**Background**

Board-converting machines still have many flaps, stops and small levers that are set by hand at each change of job. Machine builders want the controller to move them. They need a compact 24 V electric linear actuator that pushes and pulls one lever, holds it, and reports both end positions.

**Goals**

- Move 150 N in either direction, a full stroke within 6 s, two strokes a minute.
- Hold 150 N with the power off.
- Signal both ends of a 25 mm stroke, within 0.5 mm. The lever tolerates 3 mm more beyond each signal.
- Survive a stall at either end if the controller fails to switch off.
- Production cost of at most 55 euros.

**Constraints**

- Volume: 5,000 a year.
- Rear mounting: the body swings on two opposed ISO 7379 shoulder screws with M6 threads 11 mm long, each on a 3 mm washer.
- Front mounting: an 8 mm pin in a lever fork 12 mm wide. With the rod in, pin and pivot axis are 143 mm apart. This distance must adjust by 2 mm either way, to within 0.5 mm.
- Room: body section 65 x 40 mm; 45 mm behind the pivot axis, cable entries included.
- Mass: at most 0.8 kg without cables.
- Supply: 24 V DC, reversed to change direction, 1 A at most. The controller takes one volt-free changeover contact for each end. Supply and signals run in separate cables.
- Environment: indoors, 5 to 40 °C, board dust and occasional splashes (IP54). Emissions to EN IEC 61000-6-4.
- Maker: a builder of small drives with turning, milling, gear cutting, presswork, grinding, welding and assembly. Regular suppliers cover castings, forgings, extrusions, mouldings, sintered parts, springs, rubber, plating, electronics and catalogue parts.

**Design reasoning**

**What the lever asks of the drive**

1. **Load.** I design for 200 N, a third above the brief, because levers get stiff with dust. The stroke time asks for 25 / 6 = 4.2 mm/s.
2. **The worst case is the stall.** If the controller fails, the motor drives the nut against an end stop. That load, not the 200 N, sizes the load path.

**Fitting a motor between pivot and pin**

3. **Motor beside the screw.** The brief gives 143 + 45 = 188 mm of length. Eye, nose, stroke, nut and rear buffer take 126 mm of it. A motor in line needs 43 mm with its tabs, and the cable glands 15 mm, which leaves under 5 mm for bearing and gears. So the motor lies beside the screw, 27 mm away. Stacked in the 40 mm height, a 27.7 mm motor and a 20 mm nut don't fit; side by side they give a body of 56 x 35 mm.
4. **Three spur stages.** Ratios of 11:34, 12:35 and 12:33 reduce the speed 24.8 times and keep every wheel under 21 mm. The two gear pins are staggered, so the train folds into the 27 mm.

**A thread that holds by itself**

5. **Tr10x2 screw.** Its lead angle is atan(2 / (π x 9)) = 4.0°, below the friction angle of 5.9° at a friction of 0.10. A Tr10x3 would be faster, but its 6.4° could creep back under load. No brake is needed at rest.
6. **Motor.** At 200 N and a friction of 0.15 the screw needs 200 x 4.5 x tan 12.9° = 206 mNm. With 90% per gear stage, the motor gives 206 / (24.8 x 0.73) = 11.4 mNm. A size 385 motor of 6000 rpm is rated 12 mNm at 25% duty and stalls at 32 mNm and 0.9 A, inside the controller's 1 A. Speed is 8.1 x (1 - 11.4 / 32) = 5.2 mm/s.
7. **Ball bearing for thrust.** Plain thrust washers cost less, but even at 150 N they add about 150 x 0.15 x 5 = 112 mNm, and the motor would need nearly 15 mNm. A double-row angular-contact bearing, 6 x 17 x 9, takes push on a shoulder and pull on a circlip. The motor feels no thrust.

**Living through a stall**

8. **No clutch.** With low friction (0.10, 95% per stage) the stall thrust is 32 x 24.8 x 0.86 / (4.5 x 0.176) = 860 N. Gears and bearing are sized for it, which saves a clutch. A thermal cut-out on the motor opens at 70 °C if the stall lasts.
9. **Buffers and ribs.** The nut meets 2 mm of hard rubber at each end. Outward, the load goes into the front cap and back through two M3.5 tie screws. They sit 9.7 mm off the rod's line, because on that line they would run into the pivot holes. Two ribs, 12 mm high, carry the load from the nose past the screws.
10. **Pivots on the screw's axis.** The M6 holes point at the screw, so thrust doesn't tip the body. They are tapped 9.5 mm deep for the 8 mm that a screw enters. Their blind ends leave 1.5 mm of metal beside the screw's tail bush.

**Two signals from one ramp**

11. **One switch fixed, one set.** Two plunger switches sit on one board, 24.8 mm apart. A 30° ramp on the nut presses one at the outer end and lets the other go at the inner end. Fixing both would save the setting, but switch scatter can shift the stroke 0.7 mm and the leg's bend 0.2 mm more, past the 0.5 mm allowed. So the outer switch's pins stand in slots, which let it move 0.8 mm either way until it is soldered. A hollow in the front cap, 0.5 mm deep, gives it room.
12. **Overtravel.** From either signal the nut has 1.5 mm to its buffer: 0.7 mm of coasting and 0.8 mm spare.
13. **One steel angle carries motor and switches.** Its 14 mm leg runs between motor and nut and ends in two prongs, which sit in funnelled slots of the front cap.

**Guiding the rod and keeping dust out**

14. **Nut and rod.** A tongue on the bronze nut runs between two rails extruded in the housing, with 0.2 mm play a side. The 14 mm hollow rod swallows the screw. It runs in a 20 mm plastic bush, behind a rubber wiper.
15. **Joints.** Housing and cover close metal to metal on narrow rims; behind them 1.5 mm foam is squeezed to 1 mm. O-rings seal the tie screws.
16. **Light where it is long.** Housing and rod are aluminium. In steel their 32 cm³ would add 32 x 5.15 g = 0.16 kg and use up the margin on mass.
17. **Noise.** A filter for the brushes' noise sits on the switch board, before the supply cable leaves the metal body. Its parts aren't in the model yet.

**Making 5,000 a year**

- **Gear case, front cap:** zinc die castings, since milling these rooms and bosses from solid costs too much. They need draft and even walls; only seats, bores and threads are cut.
- **Housing:** extruded 6063, so the rails cost no machining. One section throughout, faced at both ends.
- **Carrier plate, rear cover:** stamped galvanised steel and aluminium.
- **Compound gears:** moulded, acetal then glass-filled nylon, with even walls. Motor pinion and output gear: hobbed brass.
- **Screw, nut, rod:** stainless 303, phosphor bronze and 6061, turned and milled; the outside threads need reliefs.
- **Tie screws:** headed and thread-rolled.
- **Wiper:** moulded. Buffers and label: die-cut. Gaskets: laser-cut, as their webs are narrow. Switch board: FR4, etched, drilled, slotted and soldered.
- **Bought:** motor, cut-out, bearing, circlip, bushes, gear pins, switches, glands, O-rings, cables, standoffs, M8 eye bolt and small fasteners.

**Order of assembly**

1. Press gear pins and tail bush into the gear case; fit bearing, circlip and gasket.
2. Join nut, rear buffer, screw and rod; push the screw through the bearing.
3. Fit and grease the gears; tighten the nut on the screw's tail.
4. Fit cover gasket, cover and glands; draw the cores through.
5. Clinch the standoffs into the carrier plate, fit motor and pinion, and screw the plate to the case. Glue on the cut-out.
6. Fit and wire the switch board, with the outer switch still loose in its slots. Hold the rod from turning, and the leg's prongs in a jig where the cap will hold them. Run in to the inner signal, then 25 mm out from it, to 0.1 mm. Slide the outer switch toward the nut until it trips, read at its pins, and solder it there. Run the open unit to both signals.
7. Slide on the housing, then the front cap with bush, wiper, buffer and gasket. Tighten the tie screws with the rod out.
8. Leak-test through the small port and plug it. Fit eye bolt, lock nut and label; run to both ends.

**Check against the brief**

| Target | Verdict |
|---|---|
| 150 N both ways | Met by calculation: 8.5 of 12 mNm at 150 N; the rest covers wiper, guide and seals |
| Stroke within 6 s | Met: 4.8 s at 200 N |
| Two strokes a minute | Met: 16% running against 25% rated; heating to be tested |
| Hold without power | Met at rest by lead angle, down to a friction of 0.07; to be tested under vibration, with a brake if it creeps |
| 25 mm within 0.5 | Not shown yet: the outer switch's 0.8 mm of setting covers the 0.7 mm of switch scatter; 0.1 mm of setting error and 0.2 mm of the leg's bend use up 0.3 mm; switch repeatability and the nut's play toward the switches, which the ramp multiplies by 1.7, must be worked out to fit the other 0.2 mm |
| 3 mm beyond each signal | 1.5 mm to the buffer, but 2.5 mm if tolerances fall the other way; its squeeze at stall must then stay under 0.5 mm, to be worked out and tested |
| Survive a stall | To be worked out, then tested: the rotor's momentum adds to the 860 N |
| Pivots, pin and fork | Met: M6; eye 8 mm bore, 11 mm thick |
| 143 mm, ±2, to 0.5 | Met: half a turn of the eye is 0.625 mm, so at most 0.31 mm off |
| Section 65 x 40 | Met: 56.2 x 35.2 over gland nut and label |
| 45 mm behind pivot | Met: 37.2 mm over the glands |
| 0.8 kg | An estimated 0.6 to 0.7 kg; to be weighed |
| 24 V, 1 A | 0.9 A at stall, about 0.96 A with the winding at 5 °C; the motor's supplier must guarantee under 1 A |
| Contacts and cables | Met: two changeovers, two cables |
| 5 to 40 °C, IP54, emissions | To be tested |
| 55 euros | Not costed; pieces and assembly must be priced before release; served by castings, extruded rails and no clutch; setting one switch adds to it |

Trade-offs and open points:

- With every tolerance at its worst, a switch trips only 0.5 mm before the buffer, so such a unit touches rubber in normal use. The 0.8 mm spare must grow by 0.2 mm, which leaves only 0.3 mm for the squeeze at stall, or the rubber be shown to last.
- The front cap is the most stressed piece at stall: an estimated 180 MPa against a yield of about 220. Its ribs are only about 1 mm thick beside the tie screws and must fill soundly. This stays open: the stress must be worked out with the rotor's momentum, and the ribs made higher if it reaches yield, as nut and screws leave no room to thicken them.
- The gland holes leave 2.35 mm to the cover's edge. The gland threads are in the gear case, so the cover is only clamped there.

design.py (build123d, millimetres) builds the pieces and their assembly, and ends with product, the parts list, where each made piece names the folder of its shop programs. Its other words: bodies: what moves as one, the first standing still; joins: how the copies of a body hold; joints: a tree, each at 0 in the pose drawn; flexible: thin and springy; stops: copies that meet at the end of a range; couples: gears, screws, belts and cables; followers: pushed along until they touch; cables: drawn only; order: each copy with the way it comes from, and how far; show: about six seconds of the product at work; stands: false if it is held, hung or bolted down; mounted: what a wall, door or bench holds; part_of: the larger machine; carries: the load of its use; yearly: how many are made in a year; spec: the ratings, loads, sizes and flows of such a product. Part 1 of 2:

FILE: design.py
"""Compact 24 V linear actuator: 25 mm stroke, 200 N, three spur stages, Tr10x2 screw, two limit switches.

The rod points to -x. Pieces are drawn with z along the rod, toward the rear; a pair such as
SCREW_AT is a place in the cross-section, from its middle.
"""
from math import acos, atan2, cos, degrees, dist, pi, radians, sin, tan

from build123d import *


# Body
WIDTH, HEIGHT, CORNER = 56, 35, 2
TUBE_L = 72
TUBE_WALL, SPIGOT, LIP_H, LIP_T = 1.8, 2, 2, 1.5  # the lips stand SPIGOT in from the outside
RIM, GROOVE_H, TIE_RELIEF = 0.7, 1, (5, 4.6)  # each joint closes metal to metal on a rim, with its gasket behind it
GASKET_T, GASKET_PLAY = 1.5, 0.05  # self-adhesive closed-cell EPDM
LEAD_IN = 0.4  # chamfer of the pivot holes
SCREW_AT = (15, 0)
MOTOR_AT = (-12, 0)
TIE_AT = [(5.3, 13.5), (5.3, -13.5)]
TIE_D, TIE_HEAD_D, TIE_HEAD_H, SLOT_W, WASHER_T = 3.5, 6, 2.4, 1, 0.8  # M3.5, head as DIN 84
TIE_L, TIE_ROLLED, TIE_PITCH, TIE_HOLE, TIE_THREAD = 83, 12, 0.6, 3.7, 8
SEAL_CORD, SEAL_SEAT_D, SEAL_SEAT_H = 1, 5.1, 1.3  # O-ring 3.5 x 1 on each tie screw
LABEL_L, LABEL_W, LABEL_R, LABEL_T, LABEL_X = 45, 31, 2, 0.2, -45
CAP_X = -TUBE_L  # inner face of the front cap

# Gear case
CASE_L = 27
CASE_DRAFT = 0.5
CASE_WALL, CASE_FLOOR, GLAND_WALL, CORE_DRAFT = 2, 2.5, 4.5, 1
PARTITION = (-13.5, -11.8)  # faces toward the wire room and the gear room
PIVOT_X, PIVOT_D = 6, 6  # M6
PIVOT_THREAD, PIVOT_DRILL = 9.5, 11  # blind, with a flat floor; an ISO 7379 shoulder screw on a 3 mm washer DIN 6340 enters 8
PIVOT_CORE = (2.3, 1.85, 10.5)  # radii and depth as cast
BLOCK_D, BLOCK_H, PIVOT_BOSS = 16, 10.5, 11  # round the tail bush and the pivot holes
PIN_BOSS_D, PIN_BOSS_H = (6, 5), (7, 10.8)
PAD_AT, PAD_L, PAD_W, PAD_H = [(4.5, 12.5), (4.5, -12.5)], 16, 8, 6.5
NOTCH_W, NOTCH_END, NOTCH_H, HEAD_ROOM = 10.6, -7.6, 12, 6  # room for the pinion and a motor screw
COVER_SCREW_AT = [(23, 12.5), (23, -12.5)]
PLATE_SCREW_AT = [(0, 12), (0, -12)]
BOSS_D, M3_THREAD, M3_CORE, M3_DRILL, M3_HOLE = 6, 8, 2.5, 9.5, 3.4
PEG_AT, PEG_D, PEG_H = [(-6, 10.5), (-6, -10.5)], 3, 1.3  # locate the carrier plate
GLAND_AT = [(-19.5, 8.5), (-19.5, -8.5)]
GLAND_D, GLAND_L, GLAND_TAPPED = 12, 6, 7.5  # M12 x 1.5
GLAND_CORE = (4.7, 4.9)  # radii as cast
POWER_AF, SIGNAL_AF = 14, 15
COVER_T = 1.2
REBATE_END, COLLAR_D = -12.8, 4.6  # the cover gasket rings the gear room; the cover bears on a collar at each screw
GASKET_WINDOW, GASKET_NUT_R = (-10.3, 18, 29), 7  # clear the gears' hubs and the screw's nut
REAR_X = CASE_L + COVER_T

# Front cap
CAP_T, CAP_EDGE, CAP_DRAFT = 3.5, 0.8, 2
NOSE_R, NOSE_L, NOSE_EDGE = 12.8, 27, 1.5
NOSE_DRAFT, RIDGE_DRAFT = 1.2, 0.7
NOSE_FLAT, RIDGE_W, RIDGE_R, RIDGE_SHORT = 9.3, 20.4, 1, 0.8
POCKET, POCKET_Y, POCKET_H, POCKET_R = (19.1, 21), 15.8, 2.3, 1.2  # for the front buffer
CAP_FILLET = 0.3  # round the pocket's floor
RIB_W, RIB_H, RIB_FLARE, RIB_DRAFT = 4.5, 12, 3, 0.5  # a rib each side of the pocket
RIB_FOOT, RIB_TOP = (-8, 22), (1, 10)  # where its foot and its top end
RIB_WAIST, RIB_HOLLOW, RELIEF_SHIFT = 1.1, 7, 1  # what a hollow of this radius leaves beside the tie screw, whose relief keeps clear of it
PRONG_SLOT, PRONG_TAPER = (2.8, 6.3), 15  # for the prongs of the switch bridge
FUNNEL_W, FUNNEL_TAPER, FUNNEL_H = 4.5, 40, 1.6  # their mouths catch a prong that stands 1.5 off
NOSE_BORE, BUSH_L, BUSH_GRIP = 16, 20, 0.05  # H7 seat of the plastic bush 14 x 16
MOUTH_D, MOUTH_L = 15, 1.5  # the wiper's bead snaps behind it
WIPER_D, WIPER_OUT = 17.5, 1.3
WIPER_IN, WIPER_BORE, WIPER_LIP, WIPER_GRIP = 3.5, 14.2, 13.7, 0.2
PORT_AT, PORT_D = (3.8, 0), 1.6  # an M1.6 screw; it shuts the port for the leak test

# Greased gears as module, teeth and profile shift
SHIFT, BACKLASH, PRESSURE_ANGLE = 0.3, 0.06, 20
PINIONS = [(0.5, 11, SHIFT), (0.5, 12, SHIFT), (0.6, 12, SHIFT)]
WHEELS = [(0.5, 34, -SHIFT), (0.5, 35, -SHIFT), (0.6, 33, -SHIFT)]
FIRST_RISE = 5.5  # of the first pin above the motor's axis
WHEEL_W, WHEEL_WEB, WHEEL_RIM, GEAR_HUB, END_PLAY = (3, 5.5), (2, 2.5), 1.5, 4.9, 0.2  # the faces are wide enough for the motor's stall
PINION_END = (16.8, 23.8)  # x of the compound gears' last teeth
PIN_D, PIN_L, PIN_GRIP, GEAR_BORE = 2.5, 24, 0.02, 2.57
MOTOR_PINION_L, MOTOR_PINION_BORE = 6, 2.28
OUTPUT_X, OUTPUT_W = 17, 6.5
TAIL_BUSH_BORE, TAIL_BUSH_D, TAIL_BUSH_L, HUB_PLAY = 8, 10, 8, 0.03  # the output gear's hub runs in it

# Motor, size 385, its thermal cut-out and its carrier plate
MOTOR_D, MOTOR_L, MOTOR_CAP, MOTOR_TABS, MOTOR_TAB_R = 27.7, 37.8, 5.5, 5, 9.1
MOTOR_SHAFT, MOTOR_SHAFT_L, MOTOR_BOSS, MOTOR_BOSS_H, MOTOR_PITCH = 2.3, 12, 10, 2, 16
MOTOR_SCREW_AT = [(MOTOR_AT[0] + side * MOTOR_PITCH / 2, 0) for side in (1, -1)]
CUTOUT, CUTOUT_X, CUTOUT_TURN = (3.6, 7, 15), -32, 45
SHEET_T, WIRE_NOTCH, MOTOR_SCREW_HOLE, EAR_END, BEND_R = 1.5, 8.5, 2.8, 3.2, 1.2
BRIDGE_Y, BRIDGE_W, BRIDGE_X = 3.9, 14, -74  # the plate's long leg: its face toward the nut, its width and its end
PRONG_R = 1.5  # rounds the prongs' outer corners
HEEL = BRIDGE_Y - SHEET_T - BEND_R  # where the bend starts

# Drive nut, its travel and its buffers
STROKE = 25  # from one switch point to the other
COAST, SPARE = 0.7, 0.8  # on until the motor has stopped, and from there to the buffer
TRAVEL = STROKE + 2 * COAST
BUFFER_D, BUFFER_W, BUFFER_BORE, BUFFER_GAP, BUFFER_T = 20.4, 15, 14.4, 12, 2  # 90 Shore A
NUT_W, NUT_L, SOCKET_L, SOCKET_THREAD, SOCKET_CORE = 20, 31, 19, 17.5, 13
NUT_X = CAP_X - POCKET_H + BUFFER_T + SPARE + TRAVEL  # front face, with the rod in
TONGUE_W, TONGUE_H, RAIL_T, RAIL_PLAY, RAIL_GAP = 12.6, 2, 2, 0.2, 0.5
RAMP_H, RAMP_ANGLE = 2.5, 30  # on the nut's front edge; it works both switches
RAMP_SLOPE = tan(radians(RAMP_ANGLE))
RAIL_AT = [(WIDTH / 2 - TUBE_WALL, side * (TONGUE_W / 2 + RAIL_PLAY + RAIL_T / 2)) for side in (1, -1)]
RAIL_H = WIDTH / 2 - TUBE_WALL - SCREW_AT[0] - NUT_W / 2 + TONGUE_H - RAIL_GAP

# Double-row angular-contact bearing 30/6 in the gear case's hub, behind a circlip DIN 472
HUB_D, HUB_X = 20.8, NUT_X + NUT_L + BUFFER_T + SPARE  # its face stops the rear buffer
BEARING_BORE, BEARING_D, BEARING_W, SEAT_PLAY = 6, 17, 9, 0.02
INNER_RING, OUTER_RING, SEAT_RECESS = 8.5, 14, 0.7  # diameters where the rings end, and the room behind the inner one
CLIP_T, CLIP_B, CLIP_LUG, CLIP_HOLE, CLIP_GAP = 1, 2.1, 3.9, 1.7, 3.5
CLIP_GROOVE, CLIP_GROOVE_W, CLIP_EDGE = 17.8, 1.1, 1.5
BEARING_X = HUB_X + CLIP_EDGE + CLIP_GROOVE_W
SEAT_X = BEARING_X + BEARING_W
OUTPUT_HUB_L = OUTPUT_X - SEAT_X

# Greased lead screw Tr10x2 (DIN 103)
LEAD, FLANK = 2, 15
SCREW_D, SCREW_ROOT, SCREW_GROOVE = 10, 7.5, 0.75
NUT_BORE, NUT_ROOT, NUT_GROOVE = 8, 10.5, 0.6
STEP_L, RELIEF_L, RELIEF_D, THREAD_L, CENTRE_HOLE = 2.5, 3.5, 7.3, 42, 2
TIP_Z = -STEP_L - RELIEF_L - THREAD_L
GROOVE_Z = TIP_Z - LEAD / 2  # where the groove starts
NUT_GROOVE_Z = SOCKET_L - 1.5 * LEAD + (BEARING_X + GROOVE_Z - NUT_X - SOCKET_L) % LEAD  # in step with the screw's ridge
JOURNAL_L, FLAT_DEPTH, GEAR_PLAY = 30, 0.5, 0.03
FLAT_Z = BEARING_W - 0.5  # the flat ends under the bearing, so that the gear's hub bears on the ring
TAIL_D, TAIL_L, TAIL_RELIEF, TAIL_RELIEF_L = 5, 5.3, 3.8, 1.5  # M5

# Push rod and eye bolt
ROD_D, ROD_AF, ROD_FLAT_L, ROD_TURN = 14, 12, 7, 45
ROD_L, ROD_PLAY, ROD_BORE, ROD_BORE_L, ROD_RELIEF = 82.5, 0.05, 10.5, 33, 2
ROD_PILOT, ROD_PILOT_L = 12.6, 4.5  # it passes the tap's lead and seats on the socket's floor
EYE_THREAD, EYE_THREAD_L, EYE_CORE, EYE_DRILL_L = 8, 16, 6.8, 20  # M8, depths
EYE_X, EYE_BALL, EYE_T, EYE_BORE, EYE_L, EYE_PLAIN = -137, 18, 11, 8, 40, 18  # DIN 444 B
ROD_X = NUT_X + SOCKET_L - ROD_L

# Long-stroke plunger switches on the nut's centre line, and their board
SWITCH_BODY, SWITCH_OFFSET, SWITCH_PINS, NECK_D, NECK_H = (5.4, 13.3, 8), 3.3, (-4.35, 0, 4.35), 4, 10
PLUNGER_D, PLUNGER_L, PLUNGER_FREE = 2.2, 7, 13
PLUNGER_TRIP, PLUNGER_RESET, PLUNGER_TRAVEL = 0.8, 0.7, 3  # the nut presses them 1.9, midway between trip and stop
STANDOFF_D, STANDOFF_L, BOARD_SCREW_X, BOARD_SLIDE = 4.2, 10, (-60.5, -54), 3.5
BOARD_L, BOARD_W, BOARD_T, BOARD_HOLE, PIN_HOLE = 29, 24, 1.6, 2.7, 1.2
SWITCH_SET, PIN_SLOT, BOARD_TIP, SWITCH_ROOM = 0.8, 1.05, 1, 0.5  # the outer switch is set by this much either way; its slots, the board's extra length there, and a hollow in the cap
SWITCH_Y = BRIDGE_Y - STANDOFF_L
BOARD_Y = SWITCH_Y - BOARD_T
TOUCH_Y = SWITCH_Y + PLUNGER_FREE + PLUNGER_D / 2 * (1 / cos(radians(RAMP_ANGLE)) - 1)  # of the ramp as it meets a plunger's round tip
TOUCH_X = NUT_X - COAST + (SCREW_AT[0] - NUT_W / 2 + RAMP_H - TOUCH_Y) / RAMP_SLOPE
SWITCH_X = (TOUCH_X - STROKE + PLUNGER_TRIP / RAMP_SLOPE, TOUCH_X + PLUNGER_RESET / RAMP_SLOPE)  # the nut presses the first at the outer end, and lets the second go at the inner end
PRESSED = (0, PLUNGER_RESET - COAST * RAMP_SLOPE)  # with the rod in
BOARD_X = sum(SWITCH_X) / 2
CORES = ["green", "white", "brown", "grey", "pink", "yellow"]  # common, make and break of each switch
SIGNAL_PADS = [(x + inward, -SWITCH_OFFSET - pin) for x, inward in zip(SWITCH_X, (3.8, -3.8)) for pin in SWITCH_PINS]
FILTER_X, FILTER_SPAN, FILTER_ROWS = -56.5, 9, (5.5, 9.5)  # the brushes' noise filter lies between the supply's pads and the motor's
SUPPLY_PADS, MOTOR_PADS = [[(FILTER_X + side * FILTER_SPAN / 2, up) for side in (1, -1)] for up in FILTER_ROWS]
TAB_X = -SHEET_T - MOTOR_L - MOTOR_TABS  # ends of the motor's tabs

# Cables
POWER_D, SIGNAL_D, CORE_D = 5.5, 6.5, 1.4
COIL_AT, COIL_R, COIL_OVAL, BUNDLE = (122, 26, 10), 58, 5, (10, 6.5)

FOOT = (Align.CENTER, Align.CENTER, Align.MIN)
HEAD = (Align.CENTER, Align.CENTER, Align.MAX)
FORWARD = Plane((0, 0, 0), x_dir=(1, 0, 0), z_dir=(0, 0, -1))


def polar(radius, angle, centre=(0, 0)):
    return centre[0] + radius * cos(angle), centre[1] + radius * sin(angle)


def bearing(a, b):
    return atan2(b[1] - a[1], b[0] - a[0])


def shaft_places():
    """Motor, first pin, second pin and screw, each at its centre distance from the last."""
    a, b, c = [p[0] * (p[1] + w[1]) / 2 for p, w in zip(PINIONS, WHEELS)]
    first = (MOTOR_AT[0] + (a**2 - FIRST_RISE**2) ** 0.5, FIRST_RISE)
    span = dist(first, SCREW_AT)
    swing = acos((b**2 + span**2 - c**2) / (2 * b * span))
    return [MOTOR_AT, first, polar(b, bearing(first, SCREW_AT) - swing, first), SCREW_AT]


SHAFTS = shaft_places()
PIN_AT = SHAFTS[1:3]


def section(inset=0):
    """The body's rounded rectangle."""
    with BuildSketch(mode=Mode.PRIVATE) as outline:
        RectangleRounded(WIDTH - 2 * inset, HEIGHT - 2 * inset, max(CORNER - inset, 0.8))
    return outline.sketch


def holes(places, d, depth, z=0):
    """Flat-bottomed holes from the level z, upward for a positive depth."""
    with Locations(*[(*place, z + depth / 2) for place in places]):
        Cylinder(d / 2, abs(depth), mode=Mode.SUBTRACT)


def lead_in(d, *mouths):
    """Chamfers holes of the diameter d at their mouths, whose z points into the hole."""
    with Locations(*mouths):
        Cone(d / 2 + LEAD_IN, d / 2, LEAD_IN, align=FOOT, mode=Mode.SUBTRACT)


def turned(*profile):
    """A round body from its (diameter, z) corners."""
    with BuildPart(mode=Mode.PRIVATE) as body:
        with BuildSketch(Plane.XZ):
            Polygon(*[(d / 2, z) for d, z in profile], align=None)
        revolve(axis=Axis.Z)
    return body.part


def tip_radius(module, count, shift):
    return module * (count / 2 + 1 + shift)


def teeth(module, count, shift):
    """Involute outline with a tooth on +x."""
    alpha, tip = radians(PRESSURE_ANGLE), tip_radius(module, count, shift)
    root, base = tip - 2.25 * module, module * count / 2 * cos(alpha)
    thick = (pi / 2 + 2 * shift * tan(alpha) - BACKLASH / module) / count + tan(alpha) - alpha
    radii = [root + (tip - root) * i / 6 for i in range(7)]
    flank = [(r, thick - tan(roll) + roll) for r in radii for roll in [acos(min(1, base / r))]]
    with BuildSketch(mode=Mode.PRIVATE) as outline:
        with BuildLine():
            for i in range(count):
                middle, pitch = 2 * pi * i / count, 2 * pi / count
                rise = Spline(*[polar(r, middle - half) for r, half in flank])
                fall = Spline(*[polar(r, middle + half) for r, half in reversed(flank)])
                ThreePointArc(rise @ 1, polar(tip, middle), fall @ 0)
                ThreePointArc(fall @ 1, polar(root, middle + pitch / 2), polar(root, middle + pitch - flank[0][1]))
        make_face()
    return outline.sketch


def thread_grooves(root_d, open_d, root_w, z, turns):
    """Turns of a right-handed trapezoidal groove that starts on +x at the level z."""
    open_w = root_w + abs(open_d - root_d) * tan(radians(FLANK))
    corners = [(root_d, -root_w), (open_d, -open_w), (open_d, open_w), (root_d, root_w)]
    with BuildPart(mode=Mode.PRIVATE) as groove:
        with BuildSketch(Plane.XZ):
            Polygon(*[(d / 2, w / 2) for d, w in corners], align=None)
        sweep(path=Edge.make_helix(LEAD, LEAD, root_d / 2), is_frenet=True)
    return [Pos(0, 0, z + i * LEAD) * groove.part for i in range(turns)]


def make_housing():
    with BuildPart() as tube:
        with BuildSketch():
            add(section())
            add(section(TUBE_WALL), mode=Mode.SUBTRACT)
            with Locations(*RAIL_AT):  # guide the drive nut
                RectangleRounded(2 * RAIL_H, RAIL_T, 0.5)
            add(section(), mode=Mode.INTERSECT)
        extrude(amount=TUBE_L)
    return tube.part


def gasket_groove(shift=0):
    """Between rim and lip; it takes in the mouths of the tie screws' holes"""
    with BuildSketch(mode=Mode.PRIVATE) as groove:
        add(section(RIM))
        add(section(SPIGOT), mode=Mode.SUBTRACT)
        with Locations(*[(y, z + shift * z / abs(z)) for y, z in TIE_AT]):
            Rectangle(*TIE_RELIEF)
    return groove.sketch


def lips():
    """Centre the housing; broken for the nut and the tie screws"""
    with BuildSketch(mode=Mode.PRIVATE) as outline:
        add(section(SPIGOT))
        add(section(SPIGOT + LIP_T), mode=Mode.SUBTRACT)
        with Locations((WIDTH / 2, 0)):
            Rectangle(NUT_W, NUT_W + 2, mode=Mode.SUBTRACT)
        with Locations(*TIE_AT):
            Rectangle(2 * TIE_HOLE, 2 * TIE_HOLE, mode=Mode.SUBTRACT)
    return outline.faces()


def make_housing_gasket():
    with BuildPart() as gasket:
        with BuildSketch():
            add(section(RIM + GASKET_PLAY))
            add(section(SPIGOT - GASKET_PLAY), mode=Mode.SUBTRACT)
        extrude(amount=GASKET_T)
    return gasket.part


def make_label():
    with BuildPart() as label:
        with BuildSketch():
            RectangleRounded(LABEL_L, LABEL_W, LABEL_R)
        extrude(amount=LABEL_T)
    return label.part


def case_room(left, right):
    """The inside of the gear case between two lines across it."""
    with BuildSketch(mode=Mode.PRIVATE) as room:
        with Locations(((left + right) / 2, 0)):
            RectangleRounded(right - left, HEIGHT - 2 * CASE_WALL, 1.2)
    return room.sketch


def pinion_notch():
    with BuildSketch(mode=Mode.PRIVATE) as notch:
        with Locations((NOTCH_END - NOTCH_W / 2, 0)):
            RectangleRounded(NOTCH_W, NOTCH_W, 1.2)
    return notch.sketch


def cover_rebate(play=0):
    """Takes the cover gasket"""
    with BuildSketch(mode=Mode.PRIVATE) as rebate:
        add(section(RIM + CASE_L * tan(radians(CASE_DRAFT)) + play))
        split(bisect_by=Plane.YZ.offset(REBATE_END + play))
        with Locations(*COVER_SCREW_AT):
            Circle(COLLAR_D / 2 + play, mode=Mode.SUBTRACT)
    return rebate.sketch


def pivots():
    """The mouths of the two pivot holes, with z into the case."""
    return [Location((SCREW_AT[0], side * HEIGHT / 2, PIVOT_X), (side * 90, 0, 0)) for side in (1, -1)]

def gear_case_casting():
    inner = WIDTH / 2 - CASE_WALL
    with BuildPart() as case:
        extrude(section(), CASE_L, taper=CASE_DRAFT)
        with BuildSketch(FORWARD.offset(-CASE_L)):  # gear room, open to the rear
            add(case_room(PARTITION[1], inner))
            for y, z in COVER_SCREW_AT:
                with Locations((y + BOSS_D / 2, z + BOSS_D / 2 * z / abs(z))):
                    RectangleRounded(2 * BOSS_D, 2 * BOSS_D, BOSS_D / 2 - 0.1, mode=Mode.SUBTRACT)
        extrude(amount=CASE_L - CASE_FLOOR, taper=CORE_DRAFT, mode=Mode.SUBTRACT)
        extrude(cover_rebate().moved(Pos(0, 0, CASE_L)), -GROOVE_H, mode=Mode.SUBTRACT)
        with BuildSketch():  # block for the tail bush and the pivots, tied to three walls and to the second pin's boss
            with Locations(SCREW_AT):
                Circle(BLOCK_D / 2)
                Rectangle(PIVOT_BOSS, HEIGHT - CASE_WALL)
                Rectangle(inner + CASE_WALL / 2 - SCREW_AT[0], PIVOT_BOSS / 2, align=(Align.MIN, Align.CENTER))
            SlotCenterPoint((Vector(PIN_AT[1]) + SCREW_AT) / 2, PIN_AT[1], PIN_BOSS_D[1] - 1)
        extrude(amount=BLOCK_H, taper=CORE_DRAFT)
        for place, d, height in zip(PIN_AT, PIN_BOSS_D, PIN_BOSS_H):
            with Locations(place):
                Cone(d / 2 + 0.25, d / 2, height, align=FOOT)
        with BuildSketch():  # pads for the tie screws and the inner plate screws
            with Locations(*PAD_AT):
                RectangleRounded(PAD_L, PAD_W, 2)
        extrude(amount=PAD_H, taper=CORE_DRAFT)
        extrude(case_room(-inner, PARTITION[0]), CASE_L - GLAND_WALL, taper=CORE_DRAFT, mode=Mode.SUBTRACT)  # wire room, open to the front
        extrude(pinion_notch(), NOTCH_H, taper=CORE_DRAFT, mode=Mode.SUBTRACT)
        with BuildSketch():
            with Locations((NOTCH_END, 0)):
                SlotCenterPoint((0, 0), (MOTOR_SCREW_AT[0][0] - NOTCH_END, 0), HEAD_ROOM)
        extrude(amount=CASE_FLOOR + 0.01, mode=Mode.SUBTRACT)
        extrude(gasket_groove(), GROOVE_H, mode=Mode.SUBTRACT)
        extrude(case_room(-inner - 0.5, PARTITION[0]), GROOVE_H, mode=Mode.SUBTRACT)  # round the wire room the groove is a rebate
        extrude(lips().filter_by(lambda lip: lip.center().X > SCREW_AT[0]), -LIP_H)
        with BuildSketch(FORWARD):  # bearing hub, with corners that bear the rear buffer
            with Locations(SCREW_AT):
                Circle(HUB_D / 2)
                RectangleRounded(BUFFER_W + 1, BUFFER_D, 1.2)
        extrude(amount=-HUB_X, taper=CASE_DRAFT)
        seat, recess = SEAT_X - 0.3, SEAT_X + SEAT_RECESS
        with Locations(SCREW_AT):  # cored with stock for boring
            add(turned((0, HUB_X), (BEARING_D - 0.5, HUB_X), (BEARING_D - 0.9, seat), (OUTER_RING, seat), (OUTER_RING, recess),
                       (TAIL_BUSH_D - 0.4, recess), (TAIL_BUSH_D - 0.8, BLOCK_H), (0, BLOCK_H)), mode=Mode.SUBTRACT)
        with Locations(*[(*place, CASE_L) for place in GLAND_AT]):
            Cone(*GLAND_CORE, GLAND_WALL, align=HEAD, mode=Mode.SUBTRACT)
        with Locations(*pivots()):
            Cone(*PIVOT_CORE, align=FOOT, mode=Mode.SUBTRACT)
        with Locations(*PEG_AT):
            Cylinder(PEG_D / 2, PEG_H, align=HEAD)
    return case.part


def make_gear_case():
    with BuildPart() as case:
        add(gear_case_casting())
        with Locations(*pivots()):
            Cylinder(PIVOT_D / 2, PIVOT_THREAD, align=FOOT, mode=Mode.SUBTRACT)
            Cylinder((PIVOT_D - 1) / 2, PIVOT_DRILL, align=FOOT, mode=Mode.SUBTRACT)
        lead_in(PIVOT_D, *pivots())
        holes([SCREW_AT], BEARING_D + SEAT_PLAY, SEAT_X - HUB_X, HUB_X)
        holes([SCREW_AT], CLIP_GROOVE, -CLIP_GROOVE_W, BEARING_X)
        lead_in(BEARING_D + SEAT_PLAY, Pos(*SCREW_AT, HUB_X))
        holes([SCREW_AT], TAIL_BUSH_D, BLOCK_H)
        lead_in(TAIL_BUSH_D, Location((*SCREW_AT, BLOCK_H), (180, 0, 0)))
        holes(PIN_AT, PIN_D - PIN_GRIP, max(PIN_BOSS_H))
        holes(TIE_AT, TIE_D, TIE_THREAD)
        holes(PLATE_SCREW_AT, 3, M3_THREAD)
        holes(COVER_SCREW_AT, 3, -M3_THREAD, CASE_L)
        holes(COVER_SCREW_AT, M3_CORE, -M3_DRILL, CASE_L)
        holes(GLAND_AT, GLAND_D, -GLAND_TAPPED, CASE_L)
    return case.part


def make_rear_cover():
    with BuildPart() as cover:
        extrude(section(), COVER_T)
        holes(GLAND_AT, GLAND_D + 0.3, COVER_T)
        holes(COVER_SCREW_AT, M3_HOLE, COVER_T)
    return cover.part


def make_cover_gasket():
    left, right, height = GASKET_WINDOW
    with BuildPart() as gasket:
        with BuildSketch():
            add(cover_rebate(GASKET_PLAY))
            with Locations(((left + right) / 2, 0)):
                RectangleRounded(right - left, height, 1.2, mode=Mode.SUBTRACT)
        extrude(amount=GASKET_T)
        holes([SCREW_AT], 2 * GASKET_NUT_R, GASKET_T)
    return gasket.part


def carrier_foot():
    """Lies on the gear case, holds the motor and centres the housing"""
    with BuildSketch(mode=Mode.PRIVATE) as foot:
        add(section(SPIGOT))
        split(bisect_by=Plane.YZ.offset(EAR_END), keep=Keep.BOTTOM)
        with Locations(*[(SPIGOT - WIDTH / 2, side * (HEIGHT / 2 - SPIGOT)) for side in (1, -1)]):
            Circle(WIRE_NOTCH, mode=Mode.SUBTRACT)
        with Locations((HEEL, 0)):  # room and reliefs for the bend
            Rectangle(WIDTH, BRIDGE_W + 2 * SHEET_T, align=(Align.MIN, Align.CENTER), mode=Mode.SUBTRACT)
            with GridLocations(0, BRIDGE_W + SHEET_T, 1, 2):
                Circle(SHEET_T / 2, mode=Mode.SUBTRACT)
        for places, d in (([MOTOR_AT], MOTOR_BOSS + 0.1), (MOTOR_SCREW_AT, MOTOR_SCREW_HOLE), (PLATE_SCREW_AT, M3_HOLE), (PEG_AT, PEG_D + 0.1)):
            with Locations(*places):
                Circle(d / 2, mode=Mode.SUBTRACT)
    return foot.sketch


def switch_bridge():
    """From the bend to the two prongs; a fork and a slot pass the switches' necks"""
    def along(x):
        return -SHEET_T - BEND_R - x, 0

    with BuildSketch(mode=Mode.PRIVATE) as bridge:
        Rectangle(along(BRIDGE_X)[0], BRIDGE_W, align=(Align.MIN, Align.CENTER))
        fillet(bridge.vertices().group_by(Axis.X)[-1], PRONG_R)
        for x, slide in zip((SWITCH_X[0] + SWITCH_SET, SWITCH_X[1]), (BRIDGE_W, BOARD_SLIDE)):
            SlotCenterPoint(along(x - slide / 2), along(x), NECK_D + 0.4, mode=Mode.SUBTRACT)
        with Locations(*map(along, BOARD_SCREW_X)):
            Circle(STANDOFF_D / 2, mode=Mode.SUBTRACT)
    return bridge.sketch


def make_carrier_plate():
    """An angle: its long leg carries the switches, and fences motor and wires off from the nut"""
    with BuildPart() as plate:
        extrude(carrier_foot(), SHEET_T)
        with BuildSketch(Plane.XZ):
            with Locations((HEEL, -BEND_R)):
                Circle(BEND_R + SHEET_T, arc_size=90, align=None)
                Circle(BEND_R, mode=Mode.SUBTRACT)
        extrude(amount=BRIDGE_W / 2, both=True)
        with BuildSketch(Plane((BRIDGE_Y, 0, -BEND_R), x_dir=(0, 0, -1), z_dir=(-1, 0, 0))):
            add(switch_bridge())
        extrude(amount=SHEET_T)
    return plate.part


def cap_rib():
    """Carries the nut's stall from the nose past a tie screw; it flares away from the switch and its board"""
    inside = POCKET[1] / 2
    with BuildPart(mode=Mode.PRIVATE) as rib:
        with BuildSketch():
            Polygon((RIB_FOOT[0], inside + RIB_W), (RIB_FOOT[0], inside + RIB_FLARE), (BRIDGE_Y, inside), (RIB_FOOT[1], inside), (RIB_FOOT[1], inside + RIB_W), align=None)
        extrude(amount=RIB_H, taper=RIB_DRAFT)
        with BuildSketch(Plane.XZ):
            Polygon((RIB_FOOT[0], 0), (RIB_FOOT[1], 0), (RIB_FOOT[1], LIP_H), (RIB_TOP[1], RIB_H), (RIB_TOP[0], RIB_H), (RIB_FOOT[0], LIP_H), align=None)
        extrude(amount=HEIGHT, both=True, mode=Mode.INTERSECT)
    return rib.part


def front_cap_casting():
    flat = SCREW_AT[0] - NOSE_FLAT
    with BuildPart() as cap:
        extrude(FORWARD * section(), CAP_T, taper=CAP_DRAFT)
        fillet(cap.edges().group_by(Axis.Z)[0], CAP_EDGE)
        with BuildSketch(FORWARD):  # nose
            with Locations(SCREW_AT):
                Circle(NOSE_R)
            split(bisect_by=Plane.YZ.offset(flat))
        extrude(amount=NOSE_L, taper=NOSE_DRAFT)
        fillet(cap.edges().group_by(Axis.Z)[0].filter_by(GeomType.LINE, reverse=True), NOSE_EDGE)
        with BuildSketch(FORWARD):  # the flat side runs out in two ridges
            with Locations((flat + NOSE_FLAT / 2, 0)):
                RectangleRounded(NOSE_FLAT, RIDGE_W, RIDGE_R)
        extrude(amount=NOSE_L - RIDGE_SHORT, taper=RIDGE_DRAFT)
        extrude(lips(), LIP_H)
        add(cap_rib())
        mirror(cap_rib(), Plane.XZ)
        with Locations((TIE_AT[0][0], 0)), GridLocations(0, POCKET[1] + 2 * (RIB_WAIST + RIB_HOLLOW), 1, 2):
            Cone(RIB_HOLLOW, RIB_HOLLOW + RIB_H * tan(radians(RIB_DRAFT)), RIB_H, align=FOOT, mode=Mode.SUBTRACT)
        extrude(gasket_groove(RELIEF_SHIFT), -GROOVE_H, mode=Mode.SUBTRACT)
        with BuildSketch(FORWARD):  # buffer's pocket
            with Locations((POCKET_Y, 0)):
                RectangleRounded(*POCKET, POCKET_R)
        extrude(amount=POCKET_H, mode=Mode.SUBTRACT)
        fillet(cap.edges(Select.LAST).group_by(Axis.Z)[0], CAP_FILLET)
        with BuildSketch(FORWARD):  # room for the outer switch, wherever it is set
            with Locations((SWITCH_Y + SWITCH_BODY[2] / 2, SWITCH_OFFSET)):
                RectangleRounded(SWITCH_BODY[2] + 0.8, SWITCH_BODY[1] + 0.8, 1)
        extrude(amount=SWITCH_ROOM, taper=CAP_DRAFT, mode=Mode.SUBTRACT)
        for width, taper, depth in ((PRONG_SLOT[0], PRONG_TAPER, POCKET_H), (FUNNEL_W, FUNNEL_TAPER, FUNNEL_H)):
            with BuildSketch(FORWARD):  # slots for the prongs, and their funnels
                with Locations((BRIDGE_Y - SHEET_T / 2, 0)), GridLocations(0, (BRIDGE_W + NECK_D) / 2, 1, 2):
                    Rectangle(width, PRONG_SLOT[1])
            extrude(amount=depth, taper=taper, mode=Mode.SUBTRACT)
        holes(TIE_AT, TIE_HOLE, -CAP_T)
        holes(TIE_AT, SEAL_SEAT_D, SEAL_SEAT_H, -CAP_T)
        with Locations(SCREW_AT):  # cored with stock for boring
            Cone(MOUTH_D / 2 - 0.3, NOSE_BORE / 2 - 0.3, NOSE_L, align=HEAD, mode=Mode.SUBTRACT)
        with Locations((*SCREW_AT, -POCKET_H)):  # leads the bush in
            Cone(MOUTH_D / 2, NOSE_BORE / 2 + LEAD_IN, 2.5, align=HEAD, mode=Mode.SUBTRACT)
    return cap.part


def make_front_cap():
    with BuildPart() as cap:
        add(front_cap_casting())
        holes([SCREW_AT], MOUTH_D, -NOSE_L)
        holes([SCREW_AT], NOSE_BORE, MOUTH_L - NOSE_L)
        holes([PORT_AT], PORT_D, -CAP_T)
    return cap.part


def make_wiper():
    neck, bead = MOUTH_D + WIPER_GRIP, NOSE_BORE + WIPER_GRIP
    with BuildPart() as wiper:
        add(turned((WIPER_LIP, -WIPER_OUT), (WIPER_D, -WIPER_OUT), (WIPER_D, 0), (neck, 0), (neck, MOUTH_L), (bead, MOUTH_L), (bead, WIPER_IN - 1), (neck, WIPER_IN),
                   (WIPER_BORE, WIPER_IN), (WIPER_BORE, 0), (WIPER_LIP, 0.5 - WIPER_OUT)))
    return wiper.part


def make_tie_screw():
    return make_screw(TIE_D, TIE_L, TIE_HEAD_D, TIE_HEAD_H, "slot")


def make_buffer():
    """Open toward the switches"""
    with BuildPart() as buffer:
        with BuildSketch():
            Circle(BUFFER_D / 2)
            split(bisect_by=Plane.YZ)
            RectangleRounded(BUFFER_W, BUFFER_D, 1)
            Circle(BUFFER_BORE / 2, mode=Mode.SUBTRACT)
            Rectangle(BUFFER_W, BUFFER_GAP, align=(Align.MAX, Align.CENTER), mode=Mode.SUBTRACT)
        extrude(amount=BUFFER_T)
    return buffer.part


def make_motor_pinion():
    with BuildPart() as pinion:
        extrude(teeth(*PINIONS[0]), MOTOR_PINION_L)
        holes([(0, 0)], MOTOR_PINION_BORE, MOTOR_PINION_L)
    return pinion.part


def compound_gear(i):
    """A wheel, the next stage's pinion, and a hub that runs on to the cover"""
    x = PIN_BOSS_H[i] + END_PLAY
    length = CASE_L - END_PLAY - x
    with BuildPart() as gear:
        extrude(teeth(*WHEELS[i]), WHEEL_W[i])
        holes([(0, 0)], 2 * (tip_radius(*WHEELS[i]) - 2.25 * WHEELS[i][0] - WHEEL_RIM), WHEEL_WEB[i] - WHEEL_W[i], WHEEL_W[i])
        Cone(tip_radius(*PINIONS[i + 1]) + 0.6, tip_radius(*PINIONS[i + 1]) + 0.3, WHEEL_W[i], align=FOOT)
        extrude(teeth(*PINIONS[i + 1]), PINION_END[i] - x)
        Cone(GEAR_HUB / 2, GEAR_HUB / 2 - length * tan(radians(CORE_DRAFT)), length, align=FOOT)
        holes([(0, 0)], GEAR_BORE, length)
    return gear.part


def make_first_gear():
    return compound_gear(0)


def make_second_gear():
    return compound_gear(1)


def d_bore():
    with BuildSketch(mode=Mode.PRIVATE) as bore:
        Circle(BEARING_BORE / 2 + GEAR_PLAY / 2)
        split(bisect_by=Plane.YZ.offset(BEARING_BORE / 2 - FLAT_DEPTH + GEAR_PLAY), keep=Keep.BOTTOM)
    return bore.sketch


def make_output_gear():
    """Its hub runs in the tail bush and clamps the bearing's inner ring; a D-shaped bore drives the screw"""
    with BuildPart() as gear:
        extrude(teeth(*WHEELS[2]), OUTPUT_W)
        Cylinder((TAIL_BUSH_BORE - HUB_PLAY) / 2, OUTPUT_HUB_L, align=HEAD)
        extrude(d_bore(), OUTPUT_HUB_L + OUTPUT_W, both=True, mode=Mode.SUBTRACT)
    return gear.part


def screw_profile():
    """Diameter and z from the thread's tip to the M5 tail; z = 0 bears on the inner ring."""
    thread, tail = -STEP_L - RELIEF_L, JOURNAL_L + TAIL_L
    return [(RELIEF_D, TIP_Z), (SCREW_D, TIP_Z + (SCREW_D - RELIEF_D) / 2), (SCREW_D, thread), (RELIEF_D, thread), (RELIEF_D, -STEP_L),
            (INNER_RING, -STEP_L), (INNER_RING, 0), (BEARING_BORE, 0), (BEARING_BORE, JOURNAL_L), (TAIL_RELIEF, JOURNAL_L),
            (TAIL_RELIEF, JOURNAL_L + TAIL_RELIEF_L), (TAIL_D, JOURNAL_L + TAIL_RELIEF_L), (TAIL_D, tail - 0.5), (TAIL_D - 1, tail)]


def make_lead_screw():
    profile, mouth = screw_profile(), 2 * CENTRE_HOLE * tan(pi / 6)
    end = profile[-1][1]
    with BuildPart() as screw:
        add(turned((0, TIP_Z + CENTRE_HOLE), (mouth, TIP_Z), *profile, (mouth, end), (0, end - CENTRE_HOLE)))
        for groove in thread_grooves(SCREW_ROOT, SCREW_D + 0.4, SCREW_GROOVE, GROOVE_Z, THREAD_L // LEAD + 1):
            add(groove, mode=Mode.SUBTRACT)
        with Locations((BEARING_BORE / 2 - FLAT_DEPTH, 0, FLAT_Z)):
            Box(1, BEARING_BORE, JOURNAL_L - FLAT_Z, align=(Align.MIN, Align.CENTER, Align.MIN), mode=Mode.SUBTRACT)
    return screw.part


def make_drive_nut():
    """Square nut with a tongue for the housing's rails and a ramp for the switches"""
    with BuildPart() as nut:
        Box(NUT_W, NUT_W, NUT_L, align=FOOT)
        holes([(0, 0)], NUT_BORE, NUT_L)
        for groove in thread_grooves(NUT_ROOT, NUT_BORE - 0.4, NUT_GROOVE, NUT_GROOVE_Z, (NUT_L - SOCKET_L) // LEAD + 2):
            add(groove, mode=Mode.SUBTRACT)
        holes([(0, 0)], SOCKET_CORE, SOCKET_L)
        holes([(0, 0)], ROD_D, SOCKET_THREAD)
        with BuildSketch(Plane.XZ):
            Polygon((-NUT_W / 2, 0), (RAMP_H - NUT_W / 2, 0), (-NUT_W / 2, RAMP_H / RAMP_SLOPE), align=None)
        extrude(amount=NUT_W / 2, both=True, mode=Mode.SUBTRACT)
        with Locations((NUT_W / 2, 0)), GridLocations(0, NUT_W, 1, 2):
            Box(2 * TONGUE_H, NUT_W - TONGUE_W, NUT_L, align=FOOT, mode=Mode.SUBTRACT)
    return nut.part

def rod_profile():
    """Diameter and z from the eye's end to the M14 x 1 thread and its pilot."""
    d, thread, pilot = ROD_D - ROD_PLAY, ROD_L - SOCKET_L, ROD_L - ROD_PILOT_L
    return [(d - 0.6, 0), (d, 0.8), (d, thread - ROD_RELIEF), (ROD_PILOT, thread - ROD_RELIEF), (ROD_PILOT, thread), (ROD_D, thread),
            (ROD_D, pilot - 0.7), (ROD_PILOT, pilot), (ROD_PILOT, ROD_L)]

def make_push_rod():
    with BuildPart() as rod:
        add(turned((0, 0), *rod_profile(), (0, ROD_L)))
        holes([(0, 0)], EYE_THREAD, EYE_THREAD_L)
        holes([(0, 0)], EYE_CORE, EYE_DRILL_L)
        holes([(0, 0)], ROD_BORE, -ROD_BORE_L, ROD_L)
        with GridLocations(ROD_AF + 2, 0, 2, 1):  # spanner flats
            Box(2, ROD_D, ROD_FLAT_L, align=FOOT, mode=Mode.SUBTRACT)
    return rod.part


def on_board(x, up):
    return x - BOARD_X, -up


def make_switch_board():
    """Joins the cables to the switches and, through a noise filter, to the motor"""
    with BuildPart() as board:
        with BuildSketch():
            with Locations((-BOARD_TIP / 2, 0)):
                RectangleRounded(BOARD_L, BOARD_W, 1)
        extrude(amount=BOARD_T)
        holes([on_board(x, 0) for x in BOARD_SCREW_X], BOARD_HOLE, BOARD_T)
        holes([on_board(SWITCH_X[1], -SWITCH_OFFSET - pin) for pin in SWITCH_PINS], PIN_HOLE, BOARD_T)
        with BuildSketch():  # the outer switch slides in these until it is soldered
            with Locations(*[on_board(SWITCH_X[0], -SWITCH_OFFSET - pin) for pin in SWITCH_PINS]):
                SlotCenterToCenter(2 * SWITCH_SET, PIN_SLOT)
        extrude(amount=BOARD_T, mode=Mode.SUBTRACT)
    return board.part


# Bought parts

def make_motor():
    with BuildPart() as motor:
        Cylinder(MOTOR_D / 2, MOTOR_L - MOTOR_CAP, align=HEAD)
        fillet(motor.edges().group_by(Axis.Z)[-1], 0.9)
        Cylinder(MOTOR_BOSS / 2, MOTOR_BOSS_H, align=FOOT)
        with Locations((0, 0, MOTOR_CAP - MOTOR_L)):
            Cylinder(MOTOR_D / 2 - 0.5, MOTOR_CAP, align=HEAD)
            Cylinder(MOTOR_BOSS / 2, MOTOR_CAP + MOTOR_TABS / 2, align=HEAD)
            with GridLocations(0, 2 * MOTOR_TAB_R, 1, 2):
                Box(2.8, 0.4, MOTOR_CAP + MOTOR_TABS, align=HEAD)
        holes([(0, 0)], MOTOR_SHAFT + 0.04, -5, MOTOR_BOSS_H)
        holes([(MOTOR_PITCH / 2, 0), (-MOTOR_PITCH / 2, 0)], 2.5, -3)
    return motor.part


def make_motor_shaft():
    return turned((0, -2.9), (MOTOR_SHAFT, -2.9), (MOTOR_SHAFT, MOTOR_SHAFT_L - 0.2), (MOTOR_SHAFT - 0.4, MOTOR_SHAFT_L), (0, MOTOR_SHAFT_L))


def make_cutout():
    """With its bed of heat-conducting adhesive on the motor's can."""
    with BuildPart() as cutout:
        with Locations((MOTOR_D / 2 + CUTOUT[0], 0)):
            Box(CUTOUT[0] + 1, *CUTOUT[1:], align=(Align.MAX, Align.CENTER, Align.MIN))
        holes([(0, 0)], MOTOR_D, CUTOUT[2])
    return cutout.part


def make_switch_terminals():
    with BuildPart(mode=Mode.PRIVATE) as terminals:
        with Locations(*[(0, SWITCH_OFFSET + pin, 1.5) for pin in SWITCH_PINS]):
            Box(0.5, 0.9, 4.5, align=HEAD)
    return terminals.part


def make_switch():
    with BuildPart() as case:
        with Locations((0, SWITCH_OFFSET)):
            Box(*SWITCH_BODY, align=FOOT)
        chamfer(case.edges().filter_by(Axis.Z), 0.4)
        Cylinder(NECK_D / 2, NECK_H, align=FOOT)
        holes([(0, 0)], PLUNGER_D + 0.1, NECK_H, PLUNGER_FREE - PLUNGER_L - PLUNGER_TRAVEL)
        add(make_switch_terminals(), mode=Mode.SUBTRACT)
    return case.part


def make_switch_plunger():
    with BuildPart() as plunger:
        Cylinder(PLUNGER_D / 2, PLUNGER_L, align=HEAD)
        fillet(plunger.edges().group_by(Axis.Z)[-1], PLUNGER_D / 2)
    return plunger.part


def make_circlip():
    r = CLIP_GROOVE / 2
    with BuildPart() as clip:
        with BuildSketch():
            Circle(r)
            with Locations((-0.2 * CLIP_B, 0)):
                Circle(r - 0.8 * CLIP_B, mode=Mode.SUBTRACT)
            with Locations((-r, 0)):  # the lugs, and the gap between them
                Rectangle(2 * CLIP_LUG, CLIP_GAP + 4 * CLIP_HOLE)
                Rectangle(2 * r, CLIP_GAP, mode=Mode.SUBTRACT)
            Circle(r, mode=Mode.INTERSECT)
            with Locations((CLIP_LUG - CLIP_HOLE + 0.3 - r, 0)), GridLocations(0, CLIP_GAP + 2 * CLIP_HOLE, 1, 2):
                Circle(CLIP_HOLE / 2, mode=Mode.SUBTRACT)
        extrude(amount=CLIP_T)
    return clip.part


def ring(bore, outside, length):
    return turned((bore, 0), (outside, 0), (outside, length), (bore, length))


def hexagon(af, z, height):
    d = af / cos(pi / 6)
    with BuildPart(mode=Mode.PRIVATE) as body:
        with BuildSketch(Plane.XY.offset(z)):
            RegularPolygon(af / 2, 6, major_radius=False)
        extrude(amount=height)
        add(turned((0, z), (af, z), (d + 0.1, z + af / 24), (d + 0.1, z + height - af / 24), (af, z + height), (0, z + height)), mode=Mode.INTERSECT)
    return body.part


def make_nut(d, af, height):
    with BuildPart() as nut:
        add(hexagon(af, 0, height))
        holes([(0, 0)], d, height)
    return nut.part


def make_screw(d, length, head_d, head_h, drive):
    with BuildPart() as screw:
        Cylinder(head_d / 2, head_h, align=FOOT)
        fillet(screw.edges().group_by(Axis.Z)[-1], head_h * (0.55 if drive == "cross" else 0.12))
        Cylinder(d / 2, length, align=HEAD)
        chamfer(screw.edges().group_by(Axis.Z)[0], 0.12 * d)
        with BuildSketch(Plane.XY.offset(head_h)):
            if drive == "socket":
                RegularPolygon(0.42 * d, 6, major_radius=False)
            elif drive == "slot":
                Rectangle(head_d + 1, SLOT_W)
            else:
                Rectangle(d, d / 4)
                Rectangle(d / 4, d)
        extrude(amount=-head_h / 2, mode=Mode.SUBTRACT)
    return screw.part


def make_spring_washer(d):
    """Flat, as tightened."""
    with BuildPart() as washer:
        add(ring(d + 0.1, d + 3.2, WASHER_T))
        with Locations(Location((2.5, 0, WASHER_T / 2), (30, 0, 0))):
            Box(3, 0.3, 3, mode=Mode.SUBTRACT)
    return washer.part


def make_eye_bolt():
    with BuildPart() as eye:
        Sphere(EYE_BALL / 2)
        add(turned((0, 0), (EYE_THREAD - 0.8, 0), (EYE_THREAD - 0.8, EYE_PLAIN - 0.5), (EYE_THREAD, EYE_PLAIN), (EYE_THREAD, EYE_L - 0.8), (EYE_THREAD - 1.6, EYE_L), (0, EYE_L)))
        fillet(eye.edges().filter_by(GeomType.CIRCLE).filter_by(lambda e: e.radius < EYE_THREAD and e.arc_center.Z < EYE_BALL / 2), 2.5)
        Box(EYE_T, 2 * EYE_BALL, 2 * EYE_L, mode=Mode.INTERSECT)
        with Locations(Plane.YZ):
            add(turned((0, -EYE_T / 2), (EYE_BORE + 1.4, -EYE_T / 2), (EYE_BORE, 0.7 - EYE_T / 2), (EYE_BORE, EYE_T / 2 - 0.7), (EYE_BORE + 1.4, EYE_T / 2), (0, EYE_T / 2)), mode=Mode.SUBTRACT)
    return eye.part


def make_power_gland():
    """With a pressure screw."""
    with BuildPart() as gland:
        add(turned((0, -GLAND_L), (GLAND_D, -GLAND_L), (GLAND_D, 0), (POWER_AF - 0.5, 0), (POWER_AF - 0.5, 11.5), (11, 11.5), (11, 12), (0, 12)))
        with BuildSketch():
            RegularPolygon(POWER_AF / 2, 6, major_radius=False)
        extrude(amount=4)
        with BuildSketch(Plane.XY.offset(11.8)):  # the pressure screw's head, its corners turned off
            RegularPolygon(POWER_AF / 2 - 0.5, 6, major_radius=False, rotation=15)
            Circle(POWER_AF / 2 + 0.2, mode=Mode.INTERSECT)
        extrude(amount=3.2)
        holes([(0, 0)], POWER_D, 30, -GLAND_L)
    return gland.part


def make_signal_gland():
    """With a domed cap nut."""
    with BuildPart() as gland:
        add(turned((0, -GLAND_L), (GLAND_D, -GLAND_L), (GLAND_D, 10), (SIGNAL_AF - 0.4, 10), (SIGNAL_AF - 0.4, 14), (0, 14)))
        fillet(gland.edges().group_by(Axis.Z)[-1], 2.8)
        add(hexagon(SIGNAL_AF, 0, 2.2))
        add(hexagon(SIGNAL_AF, 3.4, 7.6))
        holes([(0, 0)], SIGNAL_D, 30, -GLAND_L)
    return gland.part


# Places in the product

def point(x, place=(0, 0)):
    return [x, place[0], HEIGHT / 2 + place[1]]


def at(x, place=(0, 0), turn=0, way=1):
    """A piece's z along the rod: toward the rear, or with way = -1 toward the eye."""
    return Location(Plane(point(x, place), x_dir=(0, 1, 0), z_dir=(way, 0, 0))) * Rot(0, 0, turn)


def gear_turns():
    """The angle of each shaft at which its pinion meshes with the next wheel."""
    turns = [0]
    for i in (2, 1, 0):
        line = degrees(bearing(SHAFTS[i + 1], SHAFTS[i]))
        turns.insert(0, line + 180 - (180 - WHEELS[i][1] * (line - turns[0])) / PINIONS[i][1])
    return turns


if __name__ == "__main__":
    turns, gasket, buffer = gear_turns(), make_housing_gasket(), make_buffer()
    board = Location(Plane(point(BOARD_X, (BOARD_Y, 0)), x_dir=(1, 0, 0), z_dir=(0, 1, 0)))
    switches = [board * Pos(*on_board(x, 0), BOARD_T) for x in SWITCH_X]
    posts = [board * Pos(on_board(x, 0)) * Rot(180, 0, 0) for x in BOARD_SCREW_X]
    assembly = Compound(children=[
        at(0) * make_gear_case(),  # Gear case-1
        at(CAP_X) * make_housing(),  # Housing-1
        *[at(x, way=way) * gasket for x, way in ((GROOVE_H, -1), (CAP_X - GROOVE_H, 1))],  # Housing gasket
        Pos(LABEL_X, 0, HEIGHT) * make_label(),  # Label-1
        at(CAP_X) * make_front_cap(),  # Front cap-1
        at(CAP_X - POCKET_H, SCREW_AT, way=-1) * ring(ROD_D, NOSE_BORE + BUSH_GRIP, BUSH_L),  # Guide bush-1
        at(CAP_X - NOSE_L, SCREW_AT) * make_wiper(),  # Wiper-1
        at(CAP_X - CAP_T, PORT_AT, way=-1) * make_screw(PORT_D, 3, 3, 1.6, "socket"),  # Port screw-1
        *[at(CAP_X - CAP_T + SEAL_SEAT_H / 2, place) * Torus((TIE_D + SEAL_CORD) / 2, SEAL_CORD / 2) for place in TIE_AT],  # Tie seal
        *[at(CAP_X - CAP_T, place, way=-1) * make_spring_washer(TIE_D) for place in TIE_AT],  # Tie washer
        *[at(CAP_X - CAP_T - WASHER_T, place, turn, -1) * make_tie_screw() for place, turn in zip(TIE_AT, (110, 10))],  # Tie screw
        at(CASE_L - GROOVE_H) * make_cover_gasket(),  # Cover gasket-1
        at(CASE_L) * make_rear_cover(),  # Rear cover-1
        *[at(REAR_X, place) * make_screw(3, 8, 5.6, 2.4, "cross") for place in COVER_SCREW_AT],  # Cover screw
        at(REAR_X, GLAND_AT[0]) * make_power_gland(),  # Power gland-1
        at(REAR_X, GLAND_AT[1]) * make_signal_gland(),  # Signal gland-1
        at(-SHEET_T) * make_carrier_plate(),  # Carrier plate-1
        *[at(-SHEET_T, place, way=-1) * make_screw(3, 8, 5.5, 3, "socket") for place in PLATE_SCREW_AT],  # Plate screw
        at(-SHEET_T, MOTOR_AT) * make_motor(),  # Motor-1
        at(-SHEET_T, MOTOR_AT) * make_motor_shaft(),  # Motor shaft-1
        at(CUTOUT_X, MOTOR_AT, CUTOUT_TURN) * make_cutout(),  # Thermal cut-out-1
        *[at(0, place) * make_screw(2.5, 4, 5, 2.1, "cross") for place in MOTOR_SCREW_AT],  # Motor screw
        at(MOTOR_SHAFT_L - SHEET_T - MOTOR_PINION_L, MOTOR_AT, turns[0]) * make_motor_pinion(),  # Motor pinion-1
        *[at(0, place) * Cylinder(PIN_D / 2, PIN_L, align=FOOT) for place in PIN_AT],  # Gear pin
        at(PIN_BOSS_H[0] + END_PLAY, PIN_AT[0], turns[1]) * make_first_gear(),  # First gear-1
        at(PIN_BOSS_H[1] + END_PLAY, PIN_AT[1], turns[2]) * make_second_gear(),  # Second gear-1
        at(OUTPUT_X, SCREW_AT) * make_output_gear(),  # Output gear-1
        at(OUTPUT_X + OUTPUT_W, SCREW_AT) * make_nut(TAIL_D, 8, 2.5),  # Gear nut-1
        at(BLOCK_H, SCREW_AT, way=-1) * ring(TAIL_BUSH_BORE, TAIL_BUSH_D + BUSH_GRIP, TAIL_BUSH_L),  # Tail bush-1
        at(BEARING_X, SCREW_AT) * ring(INNER_RING + 0.6, BEARING_D, BEARING_W),  # Bearing outer ring-1
        at(BEARING_X, SCREW_AT) * ring(BEARING_BORE, INNER_RING, BEARING_W),  # Bearing inner ring-1
        at(BEARING_X - CLIP_T, SCREW_AT) * make_circlip(),  # Circlip-1
        at(BEARING_X, SCREW_AT) * make_lead_screw(),  # Lead screw-1
        at(NUT_X, SCREW_AT) * make_drive_nut(),  # Drive nut-1
        *[at(x, SCREW_AT) * buffer for x in (CAP_X - POCKET_H, NUT_X + NUT_L)],  # Buffer
        at(ROD_X, SCREW_AT, ROD_TURN) * make_push_rod(),  # Push rod-1
        at(ROD_X, SCREW_AT, way=-1) * make_nut(EYE_THREAD, 13, 6.8),  # Lock nut-1
        at(EYE_X, SCREW_AT, ROD_TURN + 90) * make_eye_bolt(),  # Eye bolt-1
        board * make_switch_board(),  # Switch board-1
        *[place * Pos(0, 0, BOARD_Y - BRIDGE_Y) * ring(2.5, STANDOFF_D, STANDOFF_L) for place in posts],  # Standoff
        *[place * make_screw(2.5, 6, 5, 2.1, "cross") for place in posts],  # Board screw
        *[place * make_switch() for place in switches],  # Limit switch
        *[place * make_switch_terminals() for place in switches],  # Limit switch terminals
        *[place * Pos(0, 0, PLUNGER_FREE - depth) * make_switch_plunger() for place, depth in zip(switches, PRESSED)],  # Limit switch plunger
    ])


def coil(phase, turns):
    def place(angle):
        twist = radians(phase + angle * 2 / 3)
        radius = COIL_R - COIL_OVAL * cos(radians(2 * angle - 20)) + BUNDLE[0] * cos(twist)
        return Vector(*polar(radius, radians(angle - 90), COIL_AT), COIL_AT[2] + BUNDLE[1] * sin(twist))
    return [(place(a), (place(a + 1) - place(a - 1)).normalized()) for a in range(0, round(360 * turns) + 1, 40)]


def cable(d, colour, *through):
    return {"d": d, "finish": f"{colour} plastic", "through": [["frame", list(p), list(way)] for p, way in through]}


def inner_core(colour, gland, pad):
    """From the gland, through the wire room and past the motor, to its hole in the board."""
    corner = (-23, gland[1] * 1.45)
    return cable(CORE_D, colour, (point(REAR_X - GLAND_L, gland), FRONT), (point(5, corner), FRONT), (point(-MOTOR_L, corner), FRONT), (point(pad[0], (BOARD_Y, pad[1])), (0, 1, 0)))


def motor_lead(colour, pad, *through):
    """From the back of the board, on the side away from the nut."""
    return cable(CORE_D, colour, (point(pad[0], (BOARD_Y, pad[1])), (0, -1, 0)), *through)
